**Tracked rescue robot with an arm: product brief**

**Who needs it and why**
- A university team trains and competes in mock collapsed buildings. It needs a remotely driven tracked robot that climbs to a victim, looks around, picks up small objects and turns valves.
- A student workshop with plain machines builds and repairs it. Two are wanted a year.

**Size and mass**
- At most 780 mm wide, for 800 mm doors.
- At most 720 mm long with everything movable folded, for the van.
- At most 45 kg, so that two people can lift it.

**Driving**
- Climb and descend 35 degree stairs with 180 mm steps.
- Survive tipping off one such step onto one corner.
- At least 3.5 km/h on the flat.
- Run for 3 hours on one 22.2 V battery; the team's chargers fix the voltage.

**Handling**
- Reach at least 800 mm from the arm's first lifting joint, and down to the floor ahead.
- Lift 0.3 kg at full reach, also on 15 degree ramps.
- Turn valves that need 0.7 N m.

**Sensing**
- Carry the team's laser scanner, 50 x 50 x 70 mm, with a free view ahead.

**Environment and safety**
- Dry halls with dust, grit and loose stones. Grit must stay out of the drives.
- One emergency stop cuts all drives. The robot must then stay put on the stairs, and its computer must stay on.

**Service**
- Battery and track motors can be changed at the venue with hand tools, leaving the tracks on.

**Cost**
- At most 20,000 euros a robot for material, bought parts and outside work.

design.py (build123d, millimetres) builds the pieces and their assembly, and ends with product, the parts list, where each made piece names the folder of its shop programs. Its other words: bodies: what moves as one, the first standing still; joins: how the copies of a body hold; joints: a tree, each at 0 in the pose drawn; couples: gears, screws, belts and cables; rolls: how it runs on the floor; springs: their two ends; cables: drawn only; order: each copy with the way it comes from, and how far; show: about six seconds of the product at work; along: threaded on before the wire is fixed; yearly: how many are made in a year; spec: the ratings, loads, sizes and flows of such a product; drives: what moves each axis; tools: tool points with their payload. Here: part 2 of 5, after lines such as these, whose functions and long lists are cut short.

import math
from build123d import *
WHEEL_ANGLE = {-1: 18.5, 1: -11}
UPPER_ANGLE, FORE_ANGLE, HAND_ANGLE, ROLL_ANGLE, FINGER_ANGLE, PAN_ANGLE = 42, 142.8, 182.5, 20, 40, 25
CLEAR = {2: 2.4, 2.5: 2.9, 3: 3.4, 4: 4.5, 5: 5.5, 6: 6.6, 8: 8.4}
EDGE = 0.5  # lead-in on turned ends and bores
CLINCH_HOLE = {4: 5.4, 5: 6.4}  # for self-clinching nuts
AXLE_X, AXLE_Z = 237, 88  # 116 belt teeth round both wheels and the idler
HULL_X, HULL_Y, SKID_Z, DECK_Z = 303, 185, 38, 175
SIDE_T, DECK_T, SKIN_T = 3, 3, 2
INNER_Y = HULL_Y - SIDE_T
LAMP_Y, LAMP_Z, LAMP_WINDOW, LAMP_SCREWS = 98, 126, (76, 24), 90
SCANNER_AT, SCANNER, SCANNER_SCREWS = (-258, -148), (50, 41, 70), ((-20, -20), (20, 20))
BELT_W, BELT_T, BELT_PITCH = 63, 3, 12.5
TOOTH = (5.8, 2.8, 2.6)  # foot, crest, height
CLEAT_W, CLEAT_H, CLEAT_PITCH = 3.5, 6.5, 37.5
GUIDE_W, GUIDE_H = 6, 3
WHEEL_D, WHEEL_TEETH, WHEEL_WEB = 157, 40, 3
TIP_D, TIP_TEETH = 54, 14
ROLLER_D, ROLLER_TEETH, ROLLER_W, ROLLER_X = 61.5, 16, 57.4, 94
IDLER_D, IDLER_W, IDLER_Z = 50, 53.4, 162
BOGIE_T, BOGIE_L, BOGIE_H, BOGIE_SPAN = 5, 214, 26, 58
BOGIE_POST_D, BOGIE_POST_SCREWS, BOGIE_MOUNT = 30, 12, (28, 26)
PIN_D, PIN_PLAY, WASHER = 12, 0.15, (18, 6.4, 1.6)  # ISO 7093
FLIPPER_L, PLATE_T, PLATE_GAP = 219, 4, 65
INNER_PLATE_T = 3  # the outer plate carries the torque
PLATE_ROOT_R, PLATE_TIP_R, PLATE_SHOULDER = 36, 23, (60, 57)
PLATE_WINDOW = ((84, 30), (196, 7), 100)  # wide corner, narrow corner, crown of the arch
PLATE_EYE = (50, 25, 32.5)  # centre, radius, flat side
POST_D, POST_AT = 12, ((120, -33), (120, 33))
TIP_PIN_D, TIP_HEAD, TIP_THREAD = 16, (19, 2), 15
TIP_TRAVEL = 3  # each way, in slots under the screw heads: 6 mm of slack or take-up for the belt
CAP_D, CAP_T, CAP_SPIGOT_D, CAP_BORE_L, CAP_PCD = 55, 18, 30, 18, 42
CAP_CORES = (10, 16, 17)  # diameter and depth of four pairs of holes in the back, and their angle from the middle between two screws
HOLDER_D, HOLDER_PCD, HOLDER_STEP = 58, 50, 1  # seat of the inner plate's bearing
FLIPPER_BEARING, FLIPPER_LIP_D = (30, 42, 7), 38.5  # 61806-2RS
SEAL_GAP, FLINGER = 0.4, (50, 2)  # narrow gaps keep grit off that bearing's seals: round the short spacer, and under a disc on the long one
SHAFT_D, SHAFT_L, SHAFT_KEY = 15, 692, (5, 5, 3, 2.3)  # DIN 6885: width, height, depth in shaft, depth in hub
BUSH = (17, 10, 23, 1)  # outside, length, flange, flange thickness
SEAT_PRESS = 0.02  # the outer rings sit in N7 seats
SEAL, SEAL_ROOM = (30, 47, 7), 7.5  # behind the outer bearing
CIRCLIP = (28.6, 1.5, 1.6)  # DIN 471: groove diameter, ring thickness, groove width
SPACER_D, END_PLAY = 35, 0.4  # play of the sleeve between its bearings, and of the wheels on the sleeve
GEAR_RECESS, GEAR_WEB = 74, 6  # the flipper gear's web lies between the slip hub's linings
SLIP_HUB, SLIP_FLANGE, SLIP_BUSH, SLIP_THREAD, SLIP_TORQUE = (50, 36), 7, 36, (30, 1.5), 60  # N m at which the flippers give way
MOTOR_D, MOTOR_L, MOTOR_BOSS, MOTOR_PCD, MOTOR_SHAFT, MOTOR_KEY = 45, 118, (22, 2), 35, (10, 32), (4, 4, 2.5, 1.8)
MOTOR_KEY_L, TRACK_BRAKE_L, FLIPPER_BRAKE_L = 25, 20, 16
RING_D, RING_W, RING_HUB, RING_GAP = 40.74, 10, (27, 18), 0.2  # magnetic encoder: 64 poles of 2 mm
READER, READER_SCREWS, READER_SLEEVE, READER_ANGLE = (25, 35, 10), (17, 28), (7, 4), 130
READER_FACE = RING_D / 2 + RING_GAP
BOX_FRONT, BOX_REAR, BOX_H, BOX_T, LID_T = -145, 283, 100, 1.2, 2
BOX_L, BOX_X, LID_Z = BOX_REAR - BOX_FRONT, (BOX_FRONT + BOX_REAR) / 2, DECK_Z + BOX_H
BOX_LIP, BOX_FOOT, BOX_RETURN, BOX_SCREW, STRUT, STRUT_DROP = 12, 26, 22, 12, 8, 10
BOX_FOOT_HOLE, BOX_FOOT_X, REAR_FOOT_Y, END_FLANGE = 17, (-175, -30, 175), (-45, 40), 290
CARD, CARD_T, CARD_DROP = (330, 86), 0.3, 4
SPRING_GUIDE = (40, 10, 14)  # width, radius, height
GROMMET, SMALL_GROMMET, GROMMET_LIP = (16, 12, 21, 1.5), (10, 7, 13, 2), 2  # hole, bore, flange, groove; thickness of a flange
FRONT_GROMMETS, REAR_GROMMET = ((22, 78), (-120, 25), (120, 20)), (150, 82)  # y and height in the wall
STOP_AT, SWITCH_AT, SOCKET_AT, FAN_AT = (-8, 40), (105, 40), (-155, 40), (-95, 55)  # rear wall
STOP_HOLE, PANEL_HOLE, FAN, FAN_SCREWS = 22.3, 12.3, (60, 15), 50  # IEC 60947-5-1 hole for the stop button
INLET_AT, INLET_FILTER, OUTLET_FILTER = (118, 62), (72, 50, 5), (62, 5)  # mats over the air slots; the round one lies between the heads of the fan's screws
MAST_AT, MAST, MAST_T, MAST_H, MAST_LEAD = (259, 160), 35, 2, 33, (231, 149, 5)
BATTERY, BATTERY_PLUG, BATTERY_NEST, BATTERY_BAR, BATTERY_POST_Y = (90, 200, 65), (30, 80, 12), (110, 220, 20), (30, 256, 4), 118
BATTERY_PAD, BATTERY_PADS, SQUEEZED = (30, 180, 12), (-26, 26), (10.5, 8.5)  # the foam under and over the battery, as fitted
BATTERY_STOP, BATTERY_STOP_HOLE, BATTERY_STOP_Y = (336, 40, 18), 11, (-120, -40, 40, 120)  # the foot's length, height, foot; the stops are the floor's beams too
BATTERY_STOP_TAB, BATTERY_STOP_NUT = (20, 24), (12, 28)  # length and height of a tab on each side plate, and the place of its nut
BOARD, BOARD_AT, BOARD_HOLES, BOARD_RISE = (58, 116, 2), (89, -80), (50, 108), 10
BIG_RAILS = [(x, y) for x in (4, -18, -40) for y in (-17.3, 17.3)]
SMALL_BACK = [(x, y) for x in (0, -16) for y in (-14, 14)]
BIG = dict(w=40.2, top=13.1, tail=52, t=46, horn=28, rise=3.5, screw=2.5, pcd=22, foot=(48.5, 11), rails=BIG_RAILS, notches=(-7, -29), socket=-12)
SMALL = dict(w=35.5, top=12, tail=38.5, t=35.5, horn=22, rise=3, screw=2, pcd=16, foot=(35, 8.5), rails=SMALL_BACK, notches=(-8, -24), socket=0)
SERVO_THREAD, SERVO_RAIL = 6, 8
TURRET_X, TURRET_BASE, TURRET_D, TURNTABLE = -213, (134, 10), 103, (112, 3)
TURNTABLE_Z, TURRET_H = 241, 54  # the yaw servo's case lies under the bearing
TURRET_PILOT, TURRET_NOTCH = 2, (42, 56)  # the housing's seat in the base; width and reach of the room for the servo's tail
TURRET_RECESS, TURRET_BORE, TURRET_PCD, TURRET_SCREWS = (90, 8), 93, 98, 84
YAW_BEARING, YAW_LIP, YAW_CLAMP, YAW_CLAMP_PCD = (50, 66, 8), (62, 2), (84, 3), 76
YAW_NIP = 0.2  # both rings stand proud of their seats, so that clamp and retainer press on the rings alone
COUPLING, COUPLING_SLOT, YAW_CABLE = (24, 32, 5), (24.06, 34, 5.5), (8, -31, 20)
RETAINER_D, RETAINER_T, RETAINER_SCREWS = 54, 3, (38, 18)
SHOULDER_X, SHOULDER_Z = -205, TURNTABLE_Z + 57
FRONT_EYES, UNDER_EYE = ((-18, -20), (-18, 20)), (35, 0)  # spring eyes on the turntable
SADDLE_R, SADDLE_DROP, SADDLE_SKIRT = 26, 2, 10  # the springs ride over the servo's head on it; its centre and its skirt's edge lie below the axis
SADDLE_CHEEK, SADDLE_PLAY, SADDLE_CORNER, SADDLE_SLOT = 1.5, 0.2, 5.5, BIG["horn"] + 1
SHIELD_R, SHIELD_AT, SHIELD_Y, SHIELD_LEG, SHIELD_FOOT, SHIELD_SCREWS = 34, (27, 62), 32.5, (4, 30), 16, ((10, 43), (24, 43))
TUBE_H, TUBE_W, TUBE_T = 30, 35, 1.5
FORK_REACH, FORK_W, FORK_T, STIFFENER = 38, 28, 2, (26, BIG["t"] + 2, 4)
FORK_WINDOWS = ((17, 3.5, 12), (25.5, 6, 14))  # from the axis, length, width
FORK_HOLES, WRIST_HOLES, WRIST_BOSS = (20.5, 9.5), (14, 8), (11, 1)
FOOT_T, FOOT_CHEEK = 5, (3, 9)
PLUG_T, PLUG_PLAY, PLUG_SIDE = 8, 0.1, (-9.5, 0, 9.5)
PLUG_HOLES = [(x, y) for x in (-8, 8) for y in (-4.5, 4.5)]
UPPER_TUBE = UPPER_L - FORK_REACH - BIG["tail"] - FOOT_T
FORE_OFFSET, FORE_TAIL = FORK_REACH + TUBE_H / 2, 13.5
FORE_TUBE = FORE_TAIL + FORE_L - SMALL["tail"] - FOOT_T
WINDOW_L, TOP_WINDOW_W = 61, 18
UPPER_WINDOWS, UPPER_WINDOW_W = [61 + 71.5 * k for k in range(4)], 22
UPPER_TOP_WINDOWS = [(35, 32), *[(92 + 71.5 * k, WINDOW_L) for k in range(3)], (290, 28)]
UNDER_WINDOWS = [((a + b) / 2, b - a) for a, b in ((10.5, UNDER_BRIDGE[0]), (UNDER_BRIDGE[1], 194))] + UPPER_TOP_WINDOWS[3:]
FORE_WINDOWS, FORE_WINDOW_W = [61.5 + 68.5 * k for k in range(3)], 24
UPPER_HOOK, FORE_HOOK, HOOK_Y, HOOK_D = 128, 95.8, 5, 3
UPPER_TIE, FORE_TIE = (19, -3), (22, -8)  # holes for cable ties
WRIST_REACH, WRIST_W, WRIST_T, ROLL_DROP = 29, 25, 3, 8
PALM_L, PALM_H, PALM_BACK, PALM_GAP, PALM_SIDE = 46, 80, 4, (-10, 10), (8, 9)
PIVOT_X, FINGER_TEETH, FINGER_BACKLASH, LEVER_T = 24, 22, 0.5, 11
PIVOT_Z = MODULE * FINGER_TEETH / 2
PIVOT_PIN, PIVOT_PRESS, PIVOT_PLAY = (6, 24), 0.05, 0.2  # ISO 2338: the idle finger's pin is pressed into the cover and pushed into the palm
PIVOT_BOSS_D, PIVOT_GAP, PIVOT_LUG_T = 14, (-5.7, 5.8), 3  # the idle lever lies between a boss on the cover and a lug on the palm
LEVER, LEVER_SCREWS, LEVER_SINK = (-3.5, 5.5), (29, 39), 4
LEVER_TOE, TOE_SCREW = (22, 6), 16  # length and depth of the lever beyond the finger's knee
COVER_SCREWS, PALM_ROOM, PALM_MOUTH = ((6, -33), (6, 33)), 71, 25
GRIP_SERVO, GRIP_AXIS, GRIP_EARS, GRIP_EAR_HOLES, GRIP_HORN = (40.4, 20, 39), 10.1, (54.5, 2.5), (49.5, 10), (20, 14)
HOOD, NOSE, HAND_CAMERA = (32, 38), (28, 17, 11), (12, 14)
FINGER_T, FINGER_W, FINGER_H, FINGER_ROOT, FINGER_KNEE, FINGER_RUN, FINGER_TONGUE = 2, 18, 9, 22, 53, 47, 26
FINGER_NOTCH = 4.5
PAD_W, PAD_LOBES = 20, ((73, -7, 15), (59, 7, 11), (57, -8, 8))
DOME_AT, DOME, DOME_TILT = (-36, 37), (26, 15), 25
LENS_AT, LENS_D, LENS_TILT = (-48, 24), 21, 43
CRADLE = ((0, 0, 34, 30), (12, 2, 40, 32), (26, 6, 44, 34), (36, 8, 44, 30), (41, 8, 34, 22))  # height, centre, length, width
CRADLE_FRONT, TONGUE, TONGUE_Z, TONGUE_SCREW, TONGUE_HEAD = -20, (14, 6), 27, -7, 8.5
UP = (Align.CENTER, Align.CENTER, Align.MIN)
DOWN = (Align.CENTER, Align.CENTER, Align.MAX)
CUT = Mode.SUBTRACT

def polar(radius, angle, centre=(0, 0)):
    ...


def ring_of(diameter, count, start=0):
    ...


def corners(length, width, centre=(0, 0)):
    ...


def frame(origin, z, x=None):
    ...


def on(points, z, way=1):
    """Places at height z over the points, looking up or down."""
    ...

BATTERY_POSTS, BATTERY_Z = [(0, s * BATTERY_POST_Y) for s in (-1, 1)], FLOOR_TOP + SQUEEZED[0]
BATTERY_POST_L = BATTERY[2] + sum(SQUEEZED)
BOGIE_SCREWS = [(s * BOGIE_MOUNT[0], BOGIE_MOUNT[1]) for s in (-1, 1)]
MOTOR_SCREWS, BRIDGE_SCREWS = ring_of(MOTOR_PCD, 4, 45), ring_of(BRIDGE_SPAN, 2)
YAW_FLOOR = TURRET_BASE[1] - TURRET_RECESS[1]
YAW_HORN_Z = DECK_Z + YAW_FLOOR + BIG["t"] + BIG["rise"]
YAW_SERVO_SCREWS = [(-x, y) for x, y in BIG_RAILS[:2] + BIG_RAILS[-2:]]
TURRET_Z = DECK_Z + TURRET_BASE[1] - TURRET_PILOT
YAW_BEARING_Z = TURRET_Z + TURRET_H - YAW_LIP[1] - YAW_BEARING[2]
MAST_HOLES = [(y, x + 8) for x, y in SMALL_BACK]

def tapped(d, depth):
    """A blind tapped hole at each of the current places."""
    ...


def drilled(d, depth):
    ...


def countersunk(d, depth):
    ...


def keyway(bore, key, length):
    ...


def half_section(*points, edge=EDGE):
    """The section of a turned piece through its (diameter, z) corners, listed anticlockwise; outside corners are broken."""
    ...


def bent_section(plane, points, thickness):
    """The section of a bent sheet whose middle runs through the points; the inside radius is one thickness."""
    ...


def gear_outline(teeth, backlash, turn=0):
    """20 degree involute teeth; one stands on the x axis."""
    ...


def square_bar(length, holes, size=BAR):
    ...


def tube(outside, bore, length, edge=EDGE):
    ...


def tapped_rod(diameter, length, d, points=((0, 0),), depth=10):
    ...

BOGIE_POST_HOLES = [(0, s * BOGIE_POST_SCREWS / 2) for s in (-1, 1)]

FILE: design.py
def bogie_bar(inner):
    with BuildPart() as bar:
        with BuildSketch():
            RectangleRounded(BOGIE_L, BOGIE_H, 5)
            if inner:
                RectangleRounded(2 * BOGIE_MOUNT[0] + 20, BOGIE_MOUNT[1] + 10, 5, align=(Align.CENTER, Align.MIN))
                with Locations(*BOGIE_SCREWS):
                    Circle(CLEAR[5] / 2, mode=CUT)
        extrude(amount=BOGIE_T)
        with Locations(*on([(-ROLLER_X, 0), (ROLLER_X, 0), *BOGIE_POST_HOLES], *((0, -1) if inner else (BOGIE_T, 1)))):
            countersunk(4, BOGIE_T)
    return bar.part


def make_outer_bogie_bar():
    return bogie_bar(False)


def make_inner_bogie_bar():
    return bogie_bar(True)


def flipper_plate(thick, bore, face, circle, screw):
    """face: height and way of the side that shows."""
    (wide, narrow, crown), (eye, eye_r, flat) = PLATE_WINDOW, PLATE_EYE
    x, y = PLATE_SHOULDER
    at_root = polar(PLATE_ROOT_R, math.degrees(math.atan2(y, x) + math.acos(PLATE_ROOT_R / math.hypot(x, y))))
    at_tip = polar(PLATE_TIP_R, math.degrees(math.atan2(y, x - FLIPPER_L) - math.acos(PLATE_TIP_R / math.hypot(x - FLIPPER_L, y))), (FLIPPER_L, 0))
    below = lambda p: (p[0], -p[1])
    with BuildSketch() as window:
        with BuildLine():
            Polyline(wide, narrow, below(narrow), below(wide))
            ThreePointArc(below(wide), (crown, 0), wide)
        make_face()
        fillet(window.vertices().group_by(Axis.X)[0], 4.5)
        fillet(window.vertices().group_by(Axis.X)[-1], 6)
    with BuildSketch() as opening:
        with Locations((eye, 0)):
            Circle(eye_r)
        Rectangle(2 * flat, 4 * eye_r, mode=CUT)
        fillet(opening.vertices().group_by(Axis.X)[0], 5)
    with BuildPart() as plate:
        with BuildSketch():
            with BuildLine():
                FilletPolyline(at_root, PLATE_SHOULDER, at_tip, radius=15)
                ThreePointArc(at_tip, (FLIPPER_L + PLATE_TIP_R, 0), below(at_tip))
                FilletPolyline(below(at_tip), below(PLATE_SHOULDER), below(at_root), radius=15)
                ThreePointArc(below(at_root), (-PLATE_ROOT_R, 0), at_root)
            make_face()
            add([window.sketch, opening.sketch], mode=CUT)
            Circle(bore / 2, mode=CUT)
            with Locations((FLIPPER_L, 0)):
                SlotCenterToCenter(2 * TIP_TRAVEL, CLEAR[8], mode=CUT)
        extrude(amount=thick, dir=(0, 0, 1))
        with Locations(*on(POST_AT, *face)):
            countersunk(4, thick)
        with Locations(*on(ring_of(circle, 4, 45), 0, -1)):
            countersunk(screw, thick)  # screws into the cap or the bearing's holder
    return plate.part


def make_outer_flipper_plate():
    return flipper_plate(PLATE_T, CAP_SPIGOT_D + 0.3, (PLATE_T, 1), CAP_PCD, 4)


def make_inner_flipper_plate():
    return flipper_plate(INNER_PLATE_T, FLIPPER_BEARING[1] + 0.3, (0, -1), HOLDER_PCD, 3)


def make_bearing_holder():
    spigot, top, bore = FLIPPER_BEARING[1], HOLDER_STEP + FLIPPER_BEARING[2], SPACER_D + 2 * SEAL_GAP
    seat, relief = spigot - SEAT_PRESS, HOLDER_STEP - SEAL_GAP
    with BuildPart() as holder:
        revolve(half_section((bore, -INNER_PLATE_T), (spigot, -INNER_PLATE_T), (spigot, 0), (HOLDER_D, 0), (HOLDER_D, top), (seat, top), (seat, HOLDER_STEP), (FLIPPER_LIP_D, HOLDER_STEP), (FLIPPER_LIP_D, relief),
                             (bore, relief)), Axis.Z)
        with Locations(*on(ring_of(HOLDER_PCD, 4, 45), top)):
            drilled(3, top)
    return holder.part


def make_flipper_post():
    return tapped_rod(POST_D, PLATE_GAP, 4)


def make_tip_pin():
    return tapped_rod(TIP_PIN_D - PIN_PLAY, PLATE_GAP, 8, depth=TIP_THREAD)


def make_hub_cap():
    floor = CAP_BORE_L - PLATE_T
    with BuildPart() as cap:
        revolve(half_section((SHAFT_D, -PLATE_T), (CAP_SPIGOT_D, -PLATE_T), (CAP_SPIGOT_D, 0), (CAP_D, 0), (CAP_D, CAP_T), (0, CAP_T), (0, floor), (SHAFT_D, floor)), Axis.Z)
        with BuildSketch(Plane.XY.offset(floor)):  # two keyways with round ends
            SlotCenterToCenter(SHAFT_D + 2 * SHAFT_KEY[3], SHAFT_KEY[0])
        extrude(amount=-CAP_BORE_L, mode=CUT)
        with Locations((0, 0, CAP_T)):
            countersunk(5, CAP_T - floor)
        with Locations(*on(ring_of(CAP_PCD, 4, -CAP_CORES[2]) + ring_of(CAP_PCD, 4, CAP_CORES[2]), 0, -1)):
            drilled(*CAP_CORES[:2])
        with Locations(*on(ring_of(CAP_PCD, 4, 45), 0, -1)):
            tapped(4, 10)
    return cap.part


# Belts


def belt_wraps(wheels):
    """For wheels (x, y, radius, teeth, angle of a groove), listed anticlockwise: the angles at which the belt meets and leaves each."""
    leaves = [math.degrees(math.atan2(b[1] - a[1], b[0] - a[0]) - math.acos((a[2] - b[2]) / math.dist(a[:2], b[:2]))) for a, b in zip(wheels, wheels[1:] + wheels[:1])]
    return [(meets, meets + (leave - meets) % 360) for meets, leave in zip(leaves[-1:] + leaves, leaves)]


def belt_layout(wheels):
    """The places of the belt's teeth and cleats on its inner face, each with its y axis outward."""
    wraps, stretches, seated, length = belt_wraps(wheels), [], [], 0
    for (x, y, r, teeth, phase), (meets, leaves), after in zip(wheels, wraps, wheels[1:] + wheels[:1]):
        arc, start = math.radians(leaves - meets) * r, polar(r, leaves, (x, y))
        run = math.dist(start, polar(after[2], leaves, after[:2]))
        stretches.append((length, arc, (x, y), r, meets, leaves, start))
        turns = sorted((phase + 360 * k / teeth - meets) % 360 for k in range(teeth))
        seated += [length + math.radians(turn) * r for turn in turns if turn <= leaves - meets]
        length += arc + run

    def place(s):
        begin, arc, centre, r, meets, leaves, start = [stretch for stretch in stretches if stretch[0] <= s % length][-1]
        s = s % length - begin
        angle = meets + math.degrees(min(s, arc) / r)
        return Location(polar(r, angle, centre) if s < arc else polar(s - arc, leaves + 90, start), angle - 90)

    stations = []
    for a, b in zip(seated, seated[1:] + [seated[0] + length]):
        count = round((b - a) / BELT_PITCH)
        stations += [a + (b - a) * k / count for k in range(count)]
    cleats = round(length / CLEAT_PITCH)
    return [place(s) for s in stations], [place(stretches[0][1] / 2 + length * k / cleats) for k in range(cleats)]


def belt_outline(wheels, rise):
    wraps = belt_wraps(wheels)
    with BuildSketch() as outline:
        with BuildLine():
            for (x, y, r, *_), (meets, leaves), after in zip(wheels, wraps, wheels[1:] + wheels[:1]):
                CenterArc((x, y), r + rise, meets, leaves - meets)
                Line(polar(r + rise, leaves, (x, y)), polar(after[2] + rise, leaves, after[:2]))
        make_face()
    return outline.sketch


def cleated_belt(wheels):
    teeth, cleats = belt_layout(wheels)
    back, land, guide = [belt_outline(wheels, rise) for rise in (BELT_T, 0, -GUIDE_H)]
    foot, crest, high = TOOTH
    with BuildPart() as belt:
        with BuildSketch():
            add(back)
            add(land, mode=CUT)
            with Locations(*teeth):
                Polygon((-crest / 2, -high), (crest / 2, -high), (foot / 2, 0.1), (-foot / 2, 0.1), align=None)
            with Locations(*[place * Pos(0, BELT_T - 1) for place in cleats]):
                Rectangle(CLEAT_W, CLEAT_H + 1, align=(Align.CENTER, Align.MIN))
        extrude(amount=BELT_W / 2, both=True)
        with BuildSketch():
            add(back)
            add(guide, mode=CUT)
        extrude(amount=GUIDE_W / 2, both=True)
    return belt.part


MAIN_WHEELS = [(AXLE_X, 0, WHEEL_D / 2, WHEEL_TEETH, WHEEL_ANGLE[1]), (0, IDLER_Z - AXLE_Z, IDLER_D / 2 + GUIDE_H, 0, 0), (-AXLE_X, 0, WHEEL_D / 2, WHEEL_TEETH, WHEEL_ANGLE[-1])]
FLIPPER_WHEELS = [(FLIPPER_L, 0, TIP_D / 2, TIP_TEETH, 180 / TIP_TEETH), (0, 0, WHEEL_D / 2, WHEEL_TEETH, 0)]


def make_main_belt():
    return cleated_belt(MAIN_WHEELS)


def make_flipper_belt():
    return cleated_belt(FLIPPER_WHEELS)


# Box


def make_box_side():
    """Along x, outer face on y = 0, flanges toward +y."""
    m = BOX_T / 2
    with BuildPart() as wall:
        extrude(bent_section(Plane.YZ, [(BOX_FOOT, m), (m, m), (m, BOX_H - m), (BOX_LIP, BOX_H - m)], BOX_T), amount=BOX_L / 2 - BOX_T - 0.2, both=True)
        with Locations(*on([(x, BOX_FOOT_HOLE) for x in BOX_FOOT_X], BOX_T)):
            drilled(CLEAR[4], BOX_T)
        with Locations(*[frame((x, 0, z), (0, -1, 0)) for x, z in ((BOX_SCREW - BOX_L / 2, BOX_H / 2), (BOX_L / 2 - BOX_SCREW, BOX_H / 2), (0, BOX_H - STRUT_DROP))]):
            drilled(CLEAR[5], BOX_T)
    return wall.part


def box_end(way, foot, foot_holes, holes, vents):
    """Across y, outer face on x = 0 and looking along way; holes: (y, z, diameter); vents: (y, z, length)."""
    m, half = BOX_T / 2, HULL_Y - BOX_T
    with BuildPart() as wall:
        path = [(-way * x, y) for x, y in ((BOX_RETURN, m - half), (m, m - half), (m, half - m), (BOX_RETURN, half - m))]
        extrude(bent_section(Plane.XY.offset(BOX_H / 2), path, BOX_T), amount=BOX_H / 2 - 4, both=True)
        path = [(-way * x, z) for x, z in ((foot, m), (m, m), (m, BOX_H - m), (BOX_LIP, BOX_H - m))]
        extrude(bent_section(Plane.XZ, path, BOX_T), amount=END_FLANGE / 2, both=True)  # foot and lip stiffen the wall
        near, far = END_FLANGE / 2 + 2, half - 3 * BOX_T
        with Locations(*[(-way * m, s * (near + far) / 2, 0) for s in (-1, 1)]):
            Box(BOX_T, far - near, BOX_H, align=UP)
        for y in foot_holes:
            with Locations((-way * BOX_FOOT_HOLE, y, BOX_T)):
                drilled(CLEAR[4], BOX_T)
        with Locations(*[frame((-way * BOX_SCREW, s * half, BOX_H / 2), (0, s, 0)) for s in (-1, 1)]):
            drilled(CLINCH_HOLE[5], BOX_T)
        with BuildSketch(Plane.YZ):
            for y, z, d in holes:
                with Locations((y, z)):
                    Circle(d / 2)
            for y, z, length in vents:
                with Locations((y, z)):
                    SlotOverall(length, 4, rotation=90)
        extrude(amount=-way * BOX_T, mode=CUT)
    return wall.part


def make_box_front():
    return box_end(-1, BOX_LIP, (), [(*at, GROMMET[0]) for at in FRONT_GROMMETS], [(INLET_AT[0] + y, INLET_AT[1], 40) for y in range(-28, 29, 8)])  # air inlet


def make_box_rear():
    holes = [(*REAR_GROMMET, GROMMET[0]), (*STOP_AT, STOP_HOLE), (*SWITCH_AT, PANEL_HOLE), (*SOCKET_AT, PANEL_HOLE), *[(*p, CLEAR[3]) for p in corners(FAN_SCREWS, FAN_SCREWS, FAN_AT)]]
    return box_end(1, BOX_FOOT, REAR_FOOT_Y, holes, [(FAN_AT[0] + y, FAN_AT[1], 52 - abs(y)) for y in range(-21, 22, 7)])  # 4 mm slots guard the fan


def make_inlet_filter():
    return make_slab(*INLET_FILTER)


def make_outlet_filter():
    return tube(OUTLET_FILTER[0], 0, OUTLET_FILTER[1], 0)


def make_box_strut():
    return square_bar(2 * (HULL_Y - BOX_T), (), STRUT)


def make_lid():
    with BuildPart() as lid:
        with BuildSketch():
            RectangleRounded(BOX_L, 2 * HULL_Y, 2)
            with Locations(*[(MAST_AT[0] - BOX_X + x, MAST_AT[1] + y) for x, y in MAST_HOLES]):
                Circle(CLEAR[2.5] / 2, mode=CUT)
            with Locations((MAST_LEAD[0] - BOX_X, MAST_LEAD[1])):
                Circle(MAST_LEAD[2] / 2, mode=CUT)  # the pan servo's lead
        extrude(amount=LID_T)
    return lid.part


def make_spring_guide():
    """Rounds the box's front edge, over which the under spring bends when the arm is low."""
    width, radius, high = SPRING_GUIDE
    with BuildPart() as guide:
        with BuildSketch():
            Rectangle(radius + 0.5, high, align=Align.MAX)
            fillet(vertices().group_by(Axis.X)[0].sort_by(Axis.Y)[-1], radius)
        extrude(amount=width / 2, both=True)
    return guide.part


def make_name_card():
    with BuildPart() as card:
        with BuildSketch():
            Rectangle(*CARD, align=(Align.CENTER, Align.MAX))
            with Locations((0, CARD_DROP - STRUT_DROP)):
                Circle(CLEAR[5] / 2, mode=CUT)
        extrude(amount=CARD_T)
    return card.part


def make_camera_post():
    with BuildPart() as post:
        Box(MAST, MAST, MAST_H, align=UP)
        Box(MAST - 2 * MAST_T, MAST - 2 * MAST_T, MAST_H, align=UP, mode=CUT)
    return post.part


def make_camera_cradle():
    with BuildPart() as cradle:
        for z, x, length, width in CRADLE:
            with BuildSketch(Plane.XY.offset(z)):
                with Locations((x, 0)):
                    RectangleRounded(length, width, 0.35 * width)
        loft()
        with Locations((TONGUE_SCREW + 5.5, 0, TONGUE_Z)):
            Box(30, TONGUE[0] + 0.6, TONGUE[1] + 0.3, align=(Align.MAX, Align.CENTER, Align.MIN), mode=CUT)  # takes the camera's tongue
        with Locations((TONGUE_SCREW, 0, TONGUE_Z)):
            Cylinder(CLEAR[3] / 2, 30, align=UP, mode=CUT)
        with Locations((TONGUE_SCREW, 0, TONGUE_Z + TONGUE_HEAD)):
            Cylinder(3.3, 30, align=UP, mode=CUT)
        with Locations(*ring_of(SMALL["pcd"], 2, 90)):
            Cylinder(CLEAR[2] / 2, 4, align=UP, mode=CUT)
        with Locations(*on(ring_of(SMALL["pcd"], 2, 90), 4)):
            Cylinder(2.4, 60, align=UP, mode=CUT)
        with Locations(frame((0, 0, TONGUE_Z + TONGUE[1] / 2), (1, 0, 0))):
            Cylinder(2.5, 80, mode=CUT)  # the camera's lead runs out at the tail
    return cradle.part


def make_battery_nest():
    with BuildPart() as nest:
        with BuildSketch():
            RectangleRounded(*BATTERY_NEST[:2], 8)
            RectangleRounded(*BATTERY[:2], 4, mode=CUT)
        extrude(amount=BATTERY_NEST[2])
    return nest.part


def make_battery_stop():
    """A beam from side plate to side plate, which keeps the floor off the battery. Its upright's inner face lies on x = 0."""
    (length, high, foot), (tab, tab_high), m = BATTERY_STOP, BATTERY_STOP_TAB, SKIN_T / 2
    with BuildPart() as stop:
        extrude(bent_section(Plane.XZ, [(foot, m), (m, m), (m, high)], SKIN_T), amount=length / 2, both=True)
        extrude(bent_section(Plane.XY.offset(high - tab_high / 2), [(tab, m - INNER_Y), (m, m - INNER_Y), (m, INNER_Y - m), (tab, INNER_Y - m)], SKIN_T), amount=tab_high / 2, both=True)
        with Locations(*on([(BATTERY_STOP_HOLE, y) for y in BATTERY_STOP_Y], SKIN_T)):
            drilled(CLEAR[3], SKIN_T)
        with Locations(*[frame((BATTERY_STOP_NUT[0], s * INNER_Y, BATTERY_STOP_NUT[1]), (0, s, 0)) for s in (-1, 1)]):
            drilled(CLINCH_HOLE[4], SKIN_T)
    return stop.part


def make_battery_pad():
    with BuildPart() as pad:
        with BuildSketch():
            RectangleRounded(*BATTERY_PAD[:2], 3)
        extrude(amount=BATTERY_PAD[2])
    return pad.part


def make_battery_post():
    return tapped_rod(POST_D, BATTERY_POST_L, 4)


def make_battery_bar():
    with BuildPart() as bar:
        with BuildSketch():
            RectangleRounded(*BATTERY_BAR[:2], 6)
            with Locations(*BATTERY_POSTS):
                Circle(CLEAR[4] / 2, mode=CUT)
        extrude(amount=BATTERY_BAR[2])
    return bar.part


def make_interface_board():
    with BuildPart() as board:
        with BuildSketch():
            Rectangle(*BOARD[:2])
            with Locations(*corners(*BOARD_HOLES)):
                Circle(1.6, mode=CUT)
        extrude(amount=BOARD[2])
    return board.part


# Turret


def turret_notch():
    with BuildSketch() as notch:
        RectangleRounded(*TURRET_NOTCH[::-1], 5.5, align=(Align.MIN, Align.CENTER))
    return notch.sketch


def make_turret_base():
    (d, high), recess, pilot = TURRET_BASE, TURRET_RECESS[0], TURRET_D + 0.05
    with BuildPart() as base:
        revolve(half_section((0, 0), (d, 0), (d, high), (pilot, high), (pilot, high - TURRET_PILOT), (recess, high - TURRET_PILOT), (recess, YAW_FLOOR), (0, YAW_FLOOR)), Axis.Z)
        with BuildSketch(Plane.XY.offset(YAW_FLOOR)):
            add(turret_notch())
        extrude(amount=high, mode=CUT)
        with Locations(*on(corners(TURRET_SCREWS, TURRET_SCREWS), high)):
            countersunk(5, high)
        with Locations(*on(ring_of(TURRET_PCD, 4, 45), 0, -1)):
            countersunk(3, high)
        with Locations(*on(YAW_SERVO_SCREWS, YAW_FLOOR)):
            drilled(3, YAW_FLOOR)  # the servo finds its place here under the turntable, and is tightened last
        with Locations((*YAW_CABLE[:2], YAW_FLOOR)):
            drilled(SMALL_GROMMET[0], YAW_FLOOR)
    return base.part


TURRET_WINDOW = DECK_Z + YAW_FLOOR + BIG["t"] + 1 - TURRET_Z


def make_turret_housing():
    lip = TURRET_H - YAW_LIP[1]
    roof, seat = lip - YAW_BEARING[2] + YAW_NIP, YAW_BEARING[1] - SEAT_PRESS
    with BuildPart() as housing:
        revolve(half_section((TURRET_BORE, 0), (TURRET_D, 0), (TURRET_D, TURRET_H), (YAW_LIP[0], TURRET_H), (YAW_LIP[0], lip), (seat, lip), (seat, roof), (TURRET_BORE, roof)), Axis.Z)
        Box(TURRET_D, TURRET_NOTCH[0], TURRET_WINDOW, align=(Align.MIN, Align.CENTER, Align.MIN), mode=CUT)  # the servo's tail fills this, toward the box
        with Locations(*on(ring_of(TURRET_PCD, 4, 45), 0, -1)):
            tapped(3, 9)
        with Locations(*on(ring_of(YAW_CLAMP_PCD, 4, 45), TURRET_H)):
            drilled(3, TURRET_H - roof)
    return housing.part


def make_bearing_clamp():
    with BuildPart() as clamp:
        with BuildSketch():
            Circle(YAW_CLAMP[0] / 2)
            Circle(YAW_LIP[0] / 2, mode=CUT)
            with Locations(*ring_of(YAW_CLAMP_PCD, 4, 45)):
                Circle(CLEAR[3] / 2, mode=CUT)
        extrude(amount=YAW_CLAMP[1])
    return clamp.part


def make_yaw_coupling():
    """A bar on the servo's horn; it floats in the turntable's slot, and passes on torque only."""
    with BuildPart() as coupling:
        with BuildSketch():
            RectangleRounded(*COUPLING[:2], 4)
        extrude(amount=COUPLING[2])
        with Locations(*on(ring_of(BIG["pcd"], 4, 45), COUPLING[2])):
            countersunk(2.5, COUPLING[2])
    return coupling.part


def make_bearing_retainer():
    with BuildPart() as retainer:
        with BuildSketch():
            Circle(RETAINER_D / 2)
            RectangleRounded(BIG["horn"] + 1, COUPLING_SLOT[1], 4, mode=CUT)
        extrude(amount=RETAINER_T)
        with Locations(*on(corners(*RETAINER_SCREWS), 0, -1)):
            countersunk(3, RETAINER_T)
    return retainer.part


SHOULDER_FOOT_HOLES = [(SHOULDER_X - TURRET_X + x, y) for x, y in PLUG_HOLES]


def make_turntable():
    """Its top lies on z = 0."""
    (d, thick), seat = TURNTABLE, YAW_BEARING_Z + YAW_BEARING[2] - TURNTABLE_Z
    low = seat - YAW_BEARING[2] + YAW_NIP
    with BuildPart() as table:
        revolve(half_section((0, low), (YAW_BEARING[0], low), (YAW_BEARING[0], seat), (RETAINER_D, seat), (RETAINER_D, -thick), (d, -thick), (d, 0), (0, 0)), Axis.Z)
        with BuildSketch(Plane.XY.offset(YAW_HORN_Z - TURNTABLE_Z)):
            RectangleRounded(*COUPLING_SLOT[:2], 3.5)
        extrude(amount=COUPLING_SLOT[2], mode=CUT)
        with Locations(*on(corners(*RETAINER_SCREWS), low, -1)):
            tapped(3, 6)
        with Locations(*SHOULDER_FOOT_HOLES):
            tapped(3, 6)
        with Locations(*SHIELD_SCREWS):
            drilled(3, thick)
        with Locations(*FRONT_EYES):
            drilled(2.5, thick)
        with Locations(UNDER_EYE):
            drilled(3, thick)
    return table.part


def make_cable_shield():
    """Its face lies on y = 0 and its foot points to +y."""
    m = SKIN_T / 2
    with BuildPart() as shield:
        extrude(bent_section(Plane.YZ.offset(SHIELD_LEG[0]), [(SHIELD_FOOT, m), (m, m), (m, SHIELD_AT[1])], SKIN_T), amount=SHIELD_LEG[1] - SHIELD_LEG[0], dir=(1, 0, 0))
        with BuildSketch(Plane.XZ):
            with Locations(SHIELD_AT):
                Circle(SHIELD_R)
        extrude(amount=-SKIN_T)
        with Locations(*on([(x, y - SHIELD_Y) for x, y in SHIELD_SCREWS], SKIN_T)):
            drilled(CLEAR[3], SKIN_T)
    return shield.part


# Arm: in a link's frame x runs along it, y across it in the plane of the arm, and z along its joint's axis


def servo_foot(servo, play):
    """Stands on z = 0, with a cheek on each face of the servo."""
    (thick, high), gap, (back, half) = FOOT_CHEEK, servo["t"] + play, servo["foot"]
    with BuildPart() as foot:
        Box(servo["w"], gap + 2 * thick, FOOT_T + high, align=UP)
        with Locations((0, 0, FOOT_T)):
            Box(servo["w"], gap, high, align=UP, mode=CUT)
        with Locations(*on(PLUG_HOLES, FOOT_T)):
            countersunk(3, FOOT_T)
        with Locations(*[frame((x, s * (gap / 2 + thick), FOOT_T + servo["tail"] - back), (0, s, 0)) for x in (-half, 0, half) for s in (-1, 1)]):
            drilled(CLEAR[2.5], thick)
        if servo is BIG:
            with Locations(frame((-servo["w"] / 2, 0, FOOT_T / 2), (-1, 0, 0))):
                tapped(2.5, 5)  # for a spring's eye
    return foot.part


def make_servo_foot():
    return servo_foot(BIG, 0.05)


def saddle_outline():
    with BuildSketch() as outline:
        with Locations((-SADDLE_DROP, 0)):
            Circle(SADDLE_R)
        with Locations((-SADDLE_SKIRT, 0)):
            Rectangle(2 * SADDLE_R, 3 * SADDLE_R, align=(Align.MIN, Align.CENTER), mode=Mode.INTERSECT)
    return outline.sketch

def saddle_pocket():
    with BuildSketch() as pocket:
        with Locations((BIG["top"] + SADDLE_PLAY / 2, 0)):
            RectangleRounded(2 * SADDLE_R, BIG["w"] + 2 * SADDLE_PLAY, SADDLE_CORNER, align=(Align.MAX, Align.CENTER))
    return pocket.sketch


def make_spring_saddle():
    """In the shoulder servo's frame: a cap on its head, screwed to its back by a thin cheek."""
    half = BIG["t"] / 2
    with BuildPart() as saddle:
        with BuildSketch(Plane.XY.offset(half)):
            add(saddle_outline())
        extrude(amount=-BIG["t"] - SADDLE_CHEEK)
        extrude(saddle_pocket(), amount=half, both=True, mode=CUT)
        with BuildSketch(Plane.XY.offset(-half)):  # room for the idler
            with Locations((-SADDLE_SKIRT, 0)):
                SlotCenterToCenter(2 * SADDLE_SKIRT, SADDLE_SLOT)
        extrude(amount=-SADDLE_CHEEK, mode=CUT)
        with Locations(*on(BIG_RAILS[:2], -half)):
            drilled(CLEAR[2.5], SADDLE_CHEEK)
    return saddle.part


def make_wrist_foot():
    return servo_foot(SMALL, 0.1)


def leg_outline(servo, reach, width, windows, holes):
    with BuildSketch() as leg:
        Circle(width / 2)
        Rectangle(reach + 1, width, align=(Align.MIN, Align.CENTER))
        Circle(4, mode=CUT)
        with Locations(*ring_of(servo["pcd"], 8 if servo is BIG else 4)):
            Circle(CLEAR[servo["screw"]] / 2 - 0.1, mode=CUT)
        with Locations(holes, (holes[0], -holes[1])):
            Circle(1, mode=CUT)
        for x, length, wide in windows:
            with Locations((x, 0)):
                RectangleRounded(length, wide, 1, mode=CUT)
    return leg.sketch


def make_fork():
    half, web = BIG["t"] / 2 + BIG["rise"] + FORK_T / 2, FORK_REACH - FORK_T / 2
    with BuildPart() as fork:
        extrude(bent_section(Plane.XZ, [(-FORK_W, -half), (web, -half), (web, half), (-FORK_W, half)], FORK_T), amount=FORK_W, both=True)
        extrude(leg_outline(BIG, FORK_REACH, FORK_W, FORK_WINDOWS, FORK_HOLES), amount=half + FORK_T, both=True, mode=Mode.INTERSECT)
        with Locations(*[frame((FORK_REACH, y, z), (1, 0, 0)) for y, z in PLUG_HOLES]):
            drilled(CLEAR[3], FORK_T)
    return fork.part


def make_fork_stiffener():
    with BuildPart() as plate:  # clamps the fork's web right up to its bends
        with BuildSketch():
            RectangleRounded(*STIFFENER[:2], 2)
            with Locations(*PLUG_HOLES):
                Circle(CLEAR[3] / 2, mode=CUT)
        extrude(amount=STIFFENER[2])
    return plate.part


def make_wrist_fork():
    half = SMALL["t"] / 2 + SMALL["rise"]
    with BuildPart() as fork:
        extrude(leg_outline(SMALL, WRIST_REACH - 1, WRIST_W, [(21, 5, 9)], WRIST_HOLES), amount=half + WRIST_T, both=True)
        with BuildSketch(Plane.XY.offset(half + WRIST_T)):
            Circle(WRIST_BOSS[0] / 2)
            Circle(4, mode=CUT)
        extrude(amount=WRIST_BOSS[1])
        with BuildSketch(Plane.XZ):
            with Locations((WRIST_REACH - WRIST_T - 1, 0)):
                RectangleRounded(2 * WRIST_REACH, 2 * half, 1.5, align=(Align.MAX, Align.CENTER))
        extrude(amount=WRIST_W, both=True, mode=CUT)
        with Locations(*[frame((WRIST_REACH, x + ROLL_DROP, y), (1, 0, 0)) for x, y in SMALL_BACK]):
            drilled(CLEAR[2.5], WRIST_T + 1)
    return fork.part


def make_girder_plug():
    width = TUBE_W - 2 * TUBE_T - PLUG_PLAY
    with BuildPart() as plug:
        Box(TUBE_H - 2 * TUBE_T - PLUG_PLAY, width, PLUG_T, align=UP)
        chamfer(plug.edges().filter_by(Axis.Z), 1)
        with Locations(*on(PLUG_HOLES, PLUG_T)):
            drilled(3, PLUG_T)
        with Locations(*[frame((x, s * width / 2, PLUG_T / 2), (0, s, 0)) for x in PLUG_SIDE for s in (-1, 1)]):
            tapped(2.5, 6)
    return plug.part


def girder(length, side_windows, side_width, top_windows, under_windows, side_holes, wall_holes):
    """wall_holes: (x, z, diameter, 1 or -1 for the wall at +y or -y)."""
    with BuildPart() as link:
        with BuildSketch(Plane.YZ):
            Rectangle(TUBE_H, TUBE_W)
            Rectangle(TUBE_H - 2 * TUBE_T, TUBE_W - 2 * TUBE_T, mode=CUT)
        extrude(amount=length)
        with BuildSketch():
            with Locations(*[(x, 0) for x in side_windows]):
                SlotOverall(WINDOW_L, side_width)
            with Locations(*side_holes):
                Circle(CLEAR[2.5] / 2)
        extrude(amount=TUBE_W, both=True, mode=CUT)
        for windows, reach in ((top_windows, -TUBE_H), (under_windows, TUBE_H)):
            with BuildSketch(Plane.XZ):
                for x, long in windows:
                    with Locations((x, 0)):
                        SlotOverall(long, TOP_WINDOW_W)
            extrude(amount=reach, mode=CUT)
        for x, z, d, s in wall_holes:
            with Locations(frame((x, s * TUBE_H / 2, z), (0, s, 0))):
                drilled(d, TUBE_T)
    return link.part


UPPER_SCREWS = [(x, y) for x in (PLUG_T / 2, UPPER_TUBE - PLUG_T / 2) for y in PLUG_SIDE]
FORE_ROOT_SCREWS = [(FORE_TAIL + x, TUBE_H / 2 - TUBE_T - PLUG_T / 2) for x in PLUG_SIDE]
FORE_END_SCREWS = [(FORE_TUBE - PLUG_T / 2, y) for y in PLUG_SIDE]


def make_upper_arm():
    hooks = [(UPPER_HOOK, s * HOOK_Y, HOOK_D, 1) for s in (-1, 1)]
    return girder(UPPER_TUBE, UPPER_WINDOWS, UPPER_WINDOW_W, UPPER_TOP_WINDOWS, UNDER_WINDOWS, [*UPPER_SCREWS, UPPER_TIE], hooks)


def make_forearm():
    holes = [(FORE_HOOK, 0, HOOK_D, -1), *[(FORE_TAIL + x, z, CLEAR[3], 1) for x, z in PLUG_HOLES]]
    windows = [(x, WINDOW_L) for x in FORE_WINDOWS]
    return girder(FORE_TUBE, FORE_WINDOWS, FORE_WINDOW_W, windows, windows, [*FORE_ROOT_SCREWS, *FORE_END_SCREWS, FORE_TIE], holes)


# Hand

GRIP_MIDDLE = PIVOT_Z + GRIP_AXIS - GRIP_SERVO[0] / 2
GRIP_SCREWS = [(PIVOT_X + x, GRIP_MIDDLE + z) for z, x in corners(*GRIP_EAR_HOLES)]
EAR_Y = PALM_GAP[1] + PALM_SIDE[1]
COVER_Y = PALM_GAP[0] - PALM_SIDE[0]
IDLE_PIVOT, PIVOT_PIN_Y = [(PIVOT_X, -PIVOT_Z)], PIVOT_GAP[1] + PIVOT_LUG_T - PIVOT_PIN[1]


def across(points, y, way=1):
    """Places on the hand's plane at y, over points (x, z)."""
    return [frame((x, y, z), (0, way, 0), (1, 0, 0)) for x, z in points]


def palm_outline(y):
    with BuildSketch(Plane.XZ.offset(-y)) as outline:
        Rectangle(PALM_L, PALM_H, align=(Align.MIN, Align.CENTER))
        fillet(outline.vertices().group_by(Axis.X)[-1], 11)
        fillet(outline.vertices().group_by(Axis.X)[0], 6)
    return outline.sketch


def make_palm():
    length, width, _ = GRIP_SERVO
    with BuildPart() as palm:
        extrude(palm_outline(PALM_GAP[0]), amount=EAR_Y - PALM_GAP[0], dir=(0, 1, 0))
        fillet(palm.edges().group_by(Axis.Y)[-1], 4)
        with BuildSketch(Plane.XZ.offset(-EAR_Y + 4)):  # hood over the servo
            with Locations((PIVOT_X, PALM_H / 2 - 1)):
                RectangleRounded(HOOD[0], 50, 9, align=(Align.CENTER, Align.MAX))
        extrude(amount=HOOD[1] - EAR_Y + 4, dir=(0, 1, 0))
        fillet(palm.edges().group_by(Axis.Y)[-1], 3.5)
        with BuildSketch(Plane.XZ.offset(-PALM_GAP[0])):  # room for the gears, between the two screw posts
            with Locations((PALM_BACK, 0)):
                Rectangle(PALM_L, PALM_ROOM, align=(Align.MIN, Align.CENTER))
            with Locations((PALM_MOUTH, 0)):
                Rectangle(PALM_L, PALM_H + 2, align=(Align.MIN, Align.CENTER))
            with Locations(*COVER_SCREWS):
                Rectangle(7, 9, mode=CUT)
        extrude(amount=PALM_GAP[1] - PALM_GAP[0], dir=(0, 1, 0), mode=CUT)
        with Locations(*across(IDLE_PIVOT, PIVOT_GAP[1])):
            Cylinder(PIVOT_BOSS_D / 2, PALM_GAP[1] - PIVOT_GAP[1], align=UP)  # carries the far end of the idle finger's pin
            Cylinder((PIVOT_PIN[0] + PIVOT_PLAY) / 2, PALM_GAP[1] - PIVOT_GAP[1], align=UP, mode=CUT)
        with Locations((PIVOT_X, PIVOT_GAP[1] + PIVOT_LUG_T, GRIP_MIDDLE)):
            Box(width + 0.8, HOOD[1], length + 0.8, align=(Align.CENTER, Align.MIN, Align.CENTER), mode=CUT)
        with Locations((PIVOT_X, EAR_Y, GRIP_MIDDLE)):
            Box(width + 0.8, HOOD[1], GRIP_EARS[0] + 2, align=(Align.CENTER, Align.MIN, Align.CENTER), mode=CUT)
        with Locations(*across(GRIP_SCREWS, EAR_Y)):
            drilled(2.3, PALM_SIDE[1])
        with Locations(*across(COVER_SCREWS, PALM_GAP[0], -1)):
            drilled(2.3, 11)
        with Locations(*[frame((PALM_BACK, y, z), (1, 0, 0)) for y, z in ring_of(SMALL["pcd"], 4, 45)]):
            drilled(CLEAR[2], PALM_BACK)
    return palm.part


def make_palm_cover():
    foot, tip, high = NOSE
    front = PALM_L - 2
    with BuildPart() as cover:
        extrude(palm_outline(COVER_Y), amount=PALM_SIDE[0], dir=(0, 1, 0))
        with Locations((front, COVER_Y, 0)):
            Box(high / 2, PALM_GAP[1] - 0.5 - COVER_Y, foot - 4, align=(Align.MIN, Align.MIN, Align.CENTER))
        with Locations(frame((PALM_L + 0.5, 0, 0), (1, 0, 0))):
            Cylinder(foot / 2, 2, align=UP)
            with Locations((0, 0, 2)):
                Cone(foot / 2, tip / 2, high - 4, align=UP)
        with Locations(*across(IDLE_PIVOT, PIVOT_GAP[0])):
            Cylinder(PIVOT_BOSS_D / 2, PIVOT_GAP[0] - PALM_GAP[0], align=DOWN)  # carries the idle finger
            drilled(PIVOT_PIN[0] - PIVOT_PRESS, PIVOT_GAP[0] - PIVOT_PIN_Y)
        with Locations(frame((front + 1.5, 0, 0), (1, 0, 0))):
            Cylinder(HAND_CAMERA[0] / 2 + 0.1, high + 5, align=UP, mode=CUT)
        with Locations(*across([(PALM_L + 2, 0)], 0)):
            drilled(4, -COVER_Y)  # the camera's lead
        with Locations(*across(COVER_SCREWS, COVER_Y, -1)):
            drilled(3.3, PALM_SIDE[0])
    return cover.part


KNEE = Location((FINGER_KNEE, LEVER[1] + FINGER_T / 2), -FINGER_ANGLE)
TOE_PLACE = KNEE * frame((TOE_SCREW, -FINGER_T / 2 - LEVER_TOE[1], 0), (0, -1, 0))


def finger_lever(turn):
    """A gear and the lever that carries a finger round its notched knee; the finger closes toward -y."""
    (inside, outside), (toe, deep), m = LEVER, LEVER_TOE, FINGER_T / 2
    on_knee = lambda x, y: tuple((KNEE * Pos(x, y)).position)[:2]
    corner, tip = FINGER_KNEE - m * math.tan(math.radians(FINGER_ANGLE / 2)), on_knee(toe, -m)
    with BuildPart() as lever:
        with BuildSketch():
            Polygon((0, inside), (FINGER_KNEE - 4, inside), on_knee(TOE_SCREW - 4, -m - deep), on_knee(toe, -m - deep), (tip[0], tip[1] - 3), tip, (corner, outside), (0, outside), align=None)
            fillet(vertices().sort_by_distance((corner, outside))[0], 2 * FINGER_T)
        extrude(amount=LEVER_T / 2, both=True)
        chamfer(lever.faces().filter_by(lambda f: f.normal_at().Y > 0.5).edges().filter_by(lambda e: abs(e.center().Z) > 1), EDGE)  # clears the bends of the finger's channel
        extrude(gear_outline(FINGER_TEETH, FINGER_BACKLASH / 2, turn), amount=LEVER_T / 2, both=True)
        with Locations(*[frame((x, outside, 0), (0, 1, 0)) for x in LEVER_SCREWS]):
            drilled(2.3, outside - inside)
        with Locations(TOE_PLACE):
            drilled(CLEAR[3], deep)
    return lever.part


def make_drive_lever():
    with BuildPart() as lever:
        add(finger_lever(-90 - FINGER_ANGLE))
        with Locations(*on(ring_of(GRIP_HORN[1], 4), LEVER_T / 2)):
            drilled(CLEAR[2.5], LEVER_T)
            drilled(5.2, LEVER_SINK)
    return lever.part


def make_idle_lever():
    with BuildPart() as lever:
        add(finger_lever(180 / FINGER_TEETH - 90 - FINGER_ANGLE))
        Cylinder(3.15, LEVER_T, mode=CUT)
    return lever.part


def make_finger():
    """In its lever's frame: a channel, cranked at a notch in its flanges, that ends in a tongue."""
    m, side = FINGER_T / 2, (FINGER_W - FINGER_T) / 2
    knee, tip = KNEE.position, (KNEE * Pos(FINGER_RUN + FINGER_TONGUE, 0)).position
    channel = [(m - FINGER_H, -side), (0, -side), (0, side), (m - FINGER_H, side)]
    with BuildPart() as finger:
        extrude(bent_section(Plane.XY, [(FINGER_ROOT, knee.Y), (knee.X, knee.Y), (tip.X, tip.Y)], FINGER_T), amount=side - 1.5 * FINGER_T - 0.5, both=True)
        for start, length in ((Pos(FINGER_ROOT, knee.Y), FINGER_KNEE - FINGER_ROOT - FINGER_NOTCH), (KNEE * Pos(FINGER_NOTCH, 0), FINGER_RUN - FINGER_NOTCH)):
            plane = Plane(start * Plane.YZ.location)
            extrude(bent_section(plane, channel, FINGER_T), amount=length, dir=plane.z_dir)
        with Locations(*[frame((x, knee.Y + m, 0), (0, 1, 0)) for x in LEVER_SCREWS]):
            drilled(3.2, FINGER_T)
        with Locations(TOE_PLACE):
            drilled(3, LEVER_TOE[1] + FINGER_T)
    return finger.part


def make_finger_pad():
    """In the frame of the finger's knee."""
    with BuildPart() as pad:
        with BuildSketch():
            for x, y, r in PAD_LOBES:
                with Locations((x, y)):
                    Circle(r)
            with Locations((FINGER_RUN + FINGER_TONGUE, 0)):
                Rectangle(2 * FINGER_TONGUE, FINGER_T, align=(Align.MAX, Align.CENTER), mode=CUT)
        extrude(amount=PAD_W / 2, both=True)
    return pad.part


# Bought units


def gearmotor(encoder, brake=0):
    """Its face lies on z = 0; brake: the length that one adds."""
    gearbox = 39 if encoder else 51
    with BuildPart() as motor:
        Cylinder(MOTOR_D / 2, gearbox, align=DOWN)
        Cylinder(MOTOR_D / 2 - 1.5, MOTOR_L - 12 * encoder, align=DOWN)
        Cylinder(MOTOR_D / 2 - 4, MOTOR_L + brake, align=DOWN)
        Cylinder(MOTOR_BOSS[0] / 2 - 0.02, MOTOR_BOSS[1], align=UP)
        Cylinder(MOTOR_SHAFT[0] / 2 + 0.05, 30, mode=CUT)
        with Locations(*MOTOR_SCREWS):
            drilled(4, 9)
    return motor.part


def make_track_motor():
    return gearmotor(True)


def make_braked_track_motor():
    return gearmotor(True, TRACK_BRAKE_L)


def make_flipper_motor():
    return gearmotor(False, FLIPPER_BRAKE_L)


SLIP_SCREW = frame((SLIP_HUB[0] / 2, 0, 3), (1, 0, 0))
SLIP_NUT_Z = SLIP_FLANGE + GEAR_WEB


def make_slip_hub():
    """With its first lining and the bush that the gear sits on."""
    (d, length), bush, thread = SLIP_HUB, SLIP_BUSH - 0.06, SLIP_THREAD[0]
    with BuildPart() as hub:
        revolve(half_section((SHAFT_D, 0), (d, 0), (d, SLIP_FLANGE), (bush, SLIP_FLANGE), (bush, SLIP_NUT_Z - 0.5), (thread, SLIP_NUT_Z - 0.5), (thread, length), (SHAFT_D, length), edge=0.3), Axis.Z)
        keyway(SHAFT_D, SHAFT_KEY, length)
        with Locations(SLIP_SCREW):
            drilled(4, d / 2)
    return hub.part


def make_slip_hub_nut():
    """With the second lining, the pressure plate and the disc springs."""
    d, thread = SLIP_HUB[0], SLIP_THREAD[0]
    with BuildPart() as nut:
        revolve(half_section((thread, 0), (d, 0), (d, 6), (d - 10, 6), (d - 2, 9), (d - 10, 12), (d - 6, 12), (d - 6, 19), (thread, 19), edge=0), Axis.Z)
        with Locations((0, 0, 19)):
            with PolarLocations(d / 2 - 3, 4):
                Box(4, 5, 7, align=DOWN, mode=CUT)
    return nut.part


def make_motor_shaft():
    (d, length), (wide, high, sunk, _) = MOTOR_SHAFT, MOTOR_KEY
    with BuildPart() as shaft:  # supplied with its key
        revolve(half_section((0, -14.9), (d, -14.9), (d, length), (0, length)), Axis.Z)
        with Locations((d / 2 - sunk, 0, length - 1)):
            Box(high, wide, MOTOR_KEY_L, align=(Align.MIN, Align.CENTER, Align.MAX))
    return shaft.part


def outer_ring(size):
    """With its balls, which lie back from both faces."""
    bore, outside, wide = size
    inner, lip = (bore + outside) / 2 - 1.7, (bore + outside) / 2 + 1.8
    with BuildPart() as ring:
        revolve(half_section((lip, 0), (outside, 0), (outside, wide), (lip, wide), (lip, wide - 1), (inner, wide - 1), (inner, 1), (lip, 1), edge=0.3), Axis.Z)
    return ring.part


def inner_ring(size):
    return tube((size[0] + size[1]) / 2 - 1.8, size[0], size[2], 0.3)


def make_bush():
    outside, length, flange, thick = BUSH
    with BuildPart() as bush:
        revolve(half_section((SHAFT_D + 0.06, thick - length), (outside, thick - length), (outside, 0), (flange, 0), (flange, thick), (SHAFT_D + 0.06, thick), edge=0.3), Axis.Z)
    return bush.part


def make_shaft_seal():
    bore, outside, wide = SEAL
    with BuildPart() as seal:
        revolve(half_section((bore + 3, 0), (outside, 0), (outside, wide), (outside - 4, wide), (outside - 4, 2), (bore + 5, 2), (bore + 4, wide - 0.5), (bore, wide - 2), (bore + 3, 2), edge=0), Axis.Z)
    return seal.part


def make_circlip():
    inner = CIRCLIP[0] / 2
    with BuildPart() as ring:
        with BuildSketch():
            with Locations((0, 0.7)):
                Circle(inner + 2.8)
            with Locations((0, -inner - 4.4)):
                Rectangle(12.2, 8, align=(Align.CENTER, Align.MIN))
            Circle(inner, mode=CUT)
            Rectangle(4.2, 2 * inner, align=(Align.CENTER, Align.MAX), mode=CUT)
            with Locations((-4.1, -inner - 2.2), (4.1, -inner - 2.2)):
                Circle(1, mode=CUT)
        extrude(amount=CIRCLIP[1])
    return ring.part


def make_key(size, length, ends=SlotOverall):
    with BuildPart() as key:
        with BuildSketch():
            ends(length, size[0])
        extrude(amount=size[1])
    return key.part


def make_encoder_reader():
    deep, long, thick = READER
    with BuildPart() as reader:
        with BuildSketch():
            with Locations((READER_FACE + deep / 2, 0)):
                RectangleRounded(deep, long, 1.5)
        extrude(amount=thick)
        chamfer(reader.edges().group_by(Axis.Z)[-1], EDGE)
        for wide, sunk in ((CLEAR[3], thick), (5.8, 3.2)):  # slots for the screws, to set the air gap
            with BuildSketch(Plane.XY.offset(thick)):
                with Locations(*[(READER_FACE + READER_SCREWS[0], s * READER_SCREWS[1] / 2) for s in (-1, 1)]):
                    SlotCenterToCenter(2, wide)
            extrude(amount=-sunk, mode=CUT)
        with Locations(frame((READER_FACE + deep, 0, thick / 2), (1, 0, 0))):
            Cylinder(READER_SLEEVE[0] / 2, READER_SLEEVE[1], align=UP)
    return reader.part


RING_SCREWS = [frame((*polar(RING_HUB[0] / 2, angle), RING_W + 4), (*polar(1, angle), 0)) for angle in (0, 90)]


def make_encoder_ring():
    hub, tall = RING_HUB
    with BuildPart() as ring:
        revolve(half_section((SHAFT_D, 0), (RING_D, 0), (RING_D, RING_W), (hub, RING_W), (hub, tall), (SHAFT_D, tall), edge=0.3), Axis.Z)
        with Locations(*RING_SCREWS):
            drilled(4, hub / 2)
    return ring.part


def servo_holes(servo):
    """The tapped holes in both faces of a smart servo, as places."""
    points = [(-servo["foot"][0], s * servo["foot"][1]) for s in (-1, 1)] + servo["rails"]
    return on(points, servo["t"] / 2) + on(points, -servo["t"] / 2, -1)


def servo_case(servo):
    w, top, tail, t = (servo[k] for k in ("w", "top", "tail", "t"))
    with BuildPart() as case:
        with BuildSketch():
            with Locations((top, 0)):
                Rectangle(top + tail, w, align=(Align.MAX, Align.CENTER))
            chamfer(vertices(), w / 10)
        extrude(amount=t / 2, both=True)
        with Locations(*[((top - tail) / 2, s * w / 2, 0) for s in (-1, 1)]):
            Box(top + tail, 5, t - 2 * SERVO_RAIL, mode=CUT)  # the waist between the two mounting rails
        with Locations(*[(x, s * w / 2, 0) for x in servo["notches"] for s in (-1, 1)]):
            Box(6, 2, t, mode=CUT)  # between the rails' lugs
        with Locations(*[(x, 0, s * (t / 2 - SERVO_RAIL)) for x in (top, -tail) for s in (-1, 1)]):
            Box(0.8, w, 0.5, mode=CUT)  # seams of the two covers
        with Locations(*[(-tail / 2, s * (w / 2 - 2.5), servo["socket"]) for s in (-1, 1)]):
            Box(12, 3, 5, mode=CUT)  # bus sockets
        with Locations(*on([(-0.62 * tail, 0)], t / 2)):
            Box(7, 20, 0.6, mode=CUT)  # recess for the type plate
        Cylinder(4.05, t, mode=CUT)
        with Locations(*servo_holes(servo)):
            drilled(2.5, SERVO_THREAD)
    return case.part


def horn_holes(servo, idler):
    face, points = servo["t"] / 2 + servo["rise"], ring_of(servo["pcd"], 8)
    return on(points, face) + on(points, -face, -1) * idler


def servo_output(servo, idler):
    """Horn and shaft, and the idler disc at the back if it has one."""
    face, disc = servo["t"] / 2 + servo["rise"], servo["rise"] - 0.2
    with BuildPart() as output:
        Cylinder(4, servo["t"] - 1)
        with Locations(*on([(0, 0)], face), *on([(0, 0)], -face, -1) * idler):
            Cylinder(servo["horn"] / 2, disc, align=DOWN)
            Cylinder(4, face, align=DOWN)
            drilled(3, SERVO_THREAD)
        with Locations(*horn_holes(servo, idler)):
            drilled(servo["screw"], disc)
    return output.part


def make_grip_servo():
    """Its ears bear on z = 0 and its output points to -z; the case runs toward -x."""
    length, width, high = GRIP_SERVO
    middle = GRIP_AXIS - length / 2
    with BuildPart() as case:
        with BuildSketch(Plane.XY.offset(-10)):
            with Locations((middle, 0)):
                RectangleRounded(length, width, 1.5)
        extrude(amount=high)
        with BuildSketch():
            with Locations((middle, 0)):
                RectangleRounded(GRIP_EARS[0], width, 1.5)
            with Locations(*corners(*GRIP_EAR_HOLES, (middle, 0))):
                Circle(1.7, mode=CUT)
        extrude(amount=GRIP_EARS[1])
        with Locations((0, 0, -10)):
            Cylinder(3.05, 8, align=UP, mode=CUT)
    return case.part


def make_grip_horn():
    face = LEVER_T / 2 - EAR_Y
    with BuildPart() as horn:
        with Locations((0, 0, face)):
            Cylinder(GRIP_HORN[0] / 2, 3.5, align=UP)
            Cylinder(3, -2.1 - face, align=UP)
        with Locations(*on(ring_of(GRIP_HORN[1], 4), face, -1)):
            drilled(2.5, 3.5)
    return horn.part


def make_hand_camera():
    d, length = HAND_CAMERA
    with BuildPart() as camera:
        revolve(half_section((0, 0), (d, 0), (d, length), (7, length), (6, length - 1), (0, length - 1)), Axis.Z)
    return camera.part


DOME_PLANE = Plane(origin=(DOME_AT[0], 0, DOME_AT[1]), x_dir=(0, 1, 0), z_dir=(math.sin(math.radians(DOME_TILT)), 0, math.cos(math.radians(DOME_TILT))))
LENS_PLANE = Plane(origin=(LENS_AT[0], 0, LENS_AT[1]), x_dir=(0, 1, 0), z_dir=(math.sin(math.radians(LENS_TILT)), 0, math.cos(math.radians(LENS_TILT))))


def make_camera_dome():
    with BuildPart() as dome:
        with BuildSketch(Plane(DOME_PLANE.location * Plane.XZ.location)):
            Ellipse(*DOME)
            Rectangle(*DOME, align=Align.MIN, mode=Mode.INTERSECT)
        revolve(axis=Axis(DOME_PLANE.origin, DOME_PLANE.z_dir))
        with Locations((CRADLE_FRONT, 0, 0)):
            Box(40, 60, 60, align=(Align.MIN, Align.CENTER, Align.MIN), mode=CUT)
        with Locations((TONGUE_SCREW + 5, 0, TONGUE_Z + 0.3)):
            Box(TONGUE_SCREW + 8 - CRADLE_FRONT, *TONGUE, align=(Align.MAX, Align.CENTER, Align.MIN))
        with Locations((TONGUE_SCREW, 0, TONGUE_Z + 0.3 + TONGUE[1])):
            drilled(3, TONGUE[1])
    return dome.part


def make_camera_face():
    with BuildPart() as face:
        with BuildSketch(DOME_PLANE):
            Circle(DOME[0] - 4)
        with BuildSketch(LENS_PLANE):
            Circle(LENS_D / 2 + 3)
        loft()
        with Locations((CRADLE_FRONT - 4, 0, 0)):
            Box(40, 60, 60, align=(Align.MIN, Align.CENTER, Align.MIN), mode=CUT)
    return face.part


def make_camera_lens():
    with BuildPart() as lens:
        with BuildSketch(LENS_PLANE):
            Circle(LENS_D / 2)
        extrude(amount=-1.5)
    return lens.part


def make_scanner_body():
    width, high, _ = SCANNER
    with BuildPart() as body:
        with BuildSketch():
            RectangleRounded(width, width, 4)
        extrude(amount=high)
        chamfer(body.edges().group_by(Axis.Z)[-1], 1)
        with Locations(*on(SCANNER_SCREWS, 0, -1)):
            drilled(3, 7)
    return body.part


def make_scanner_head():
    _, low, high = SCANNER
    with BuildPart() as head:
        revolve(half_section((0, low), (44, low), (40, high), (0, high), edge=1), Axis.Z)
    return head.part


def make_nose_lamp():
    """Its flange bears on z = 0, inside the nose."""
    with BuildPart() as lamp:
        with BuildSketch():
            RectangleRounded(*LAMP_WINDOW, 4)
        extrude(amount=SKIN_T + 1)
        with BuildSketch():
            RectangleRounded(LAMP_SCREWS + 10, LAMP_WINDOW[1] + 6, 4)
        extrude(amount=-6)
        Box(*LAMP_WINDOW, 20, align=DOWN)
        with Locations((0, 0, SKIN_T + 1)):
            with GridLocations(24, 0, 3, 1):
                drilled(16, 1.5)  # a camera between two lamps
        with GridLocations(LAMP_SCREWS, 0, 2, 1):
            drilled(3, 6)
    return lamp.part
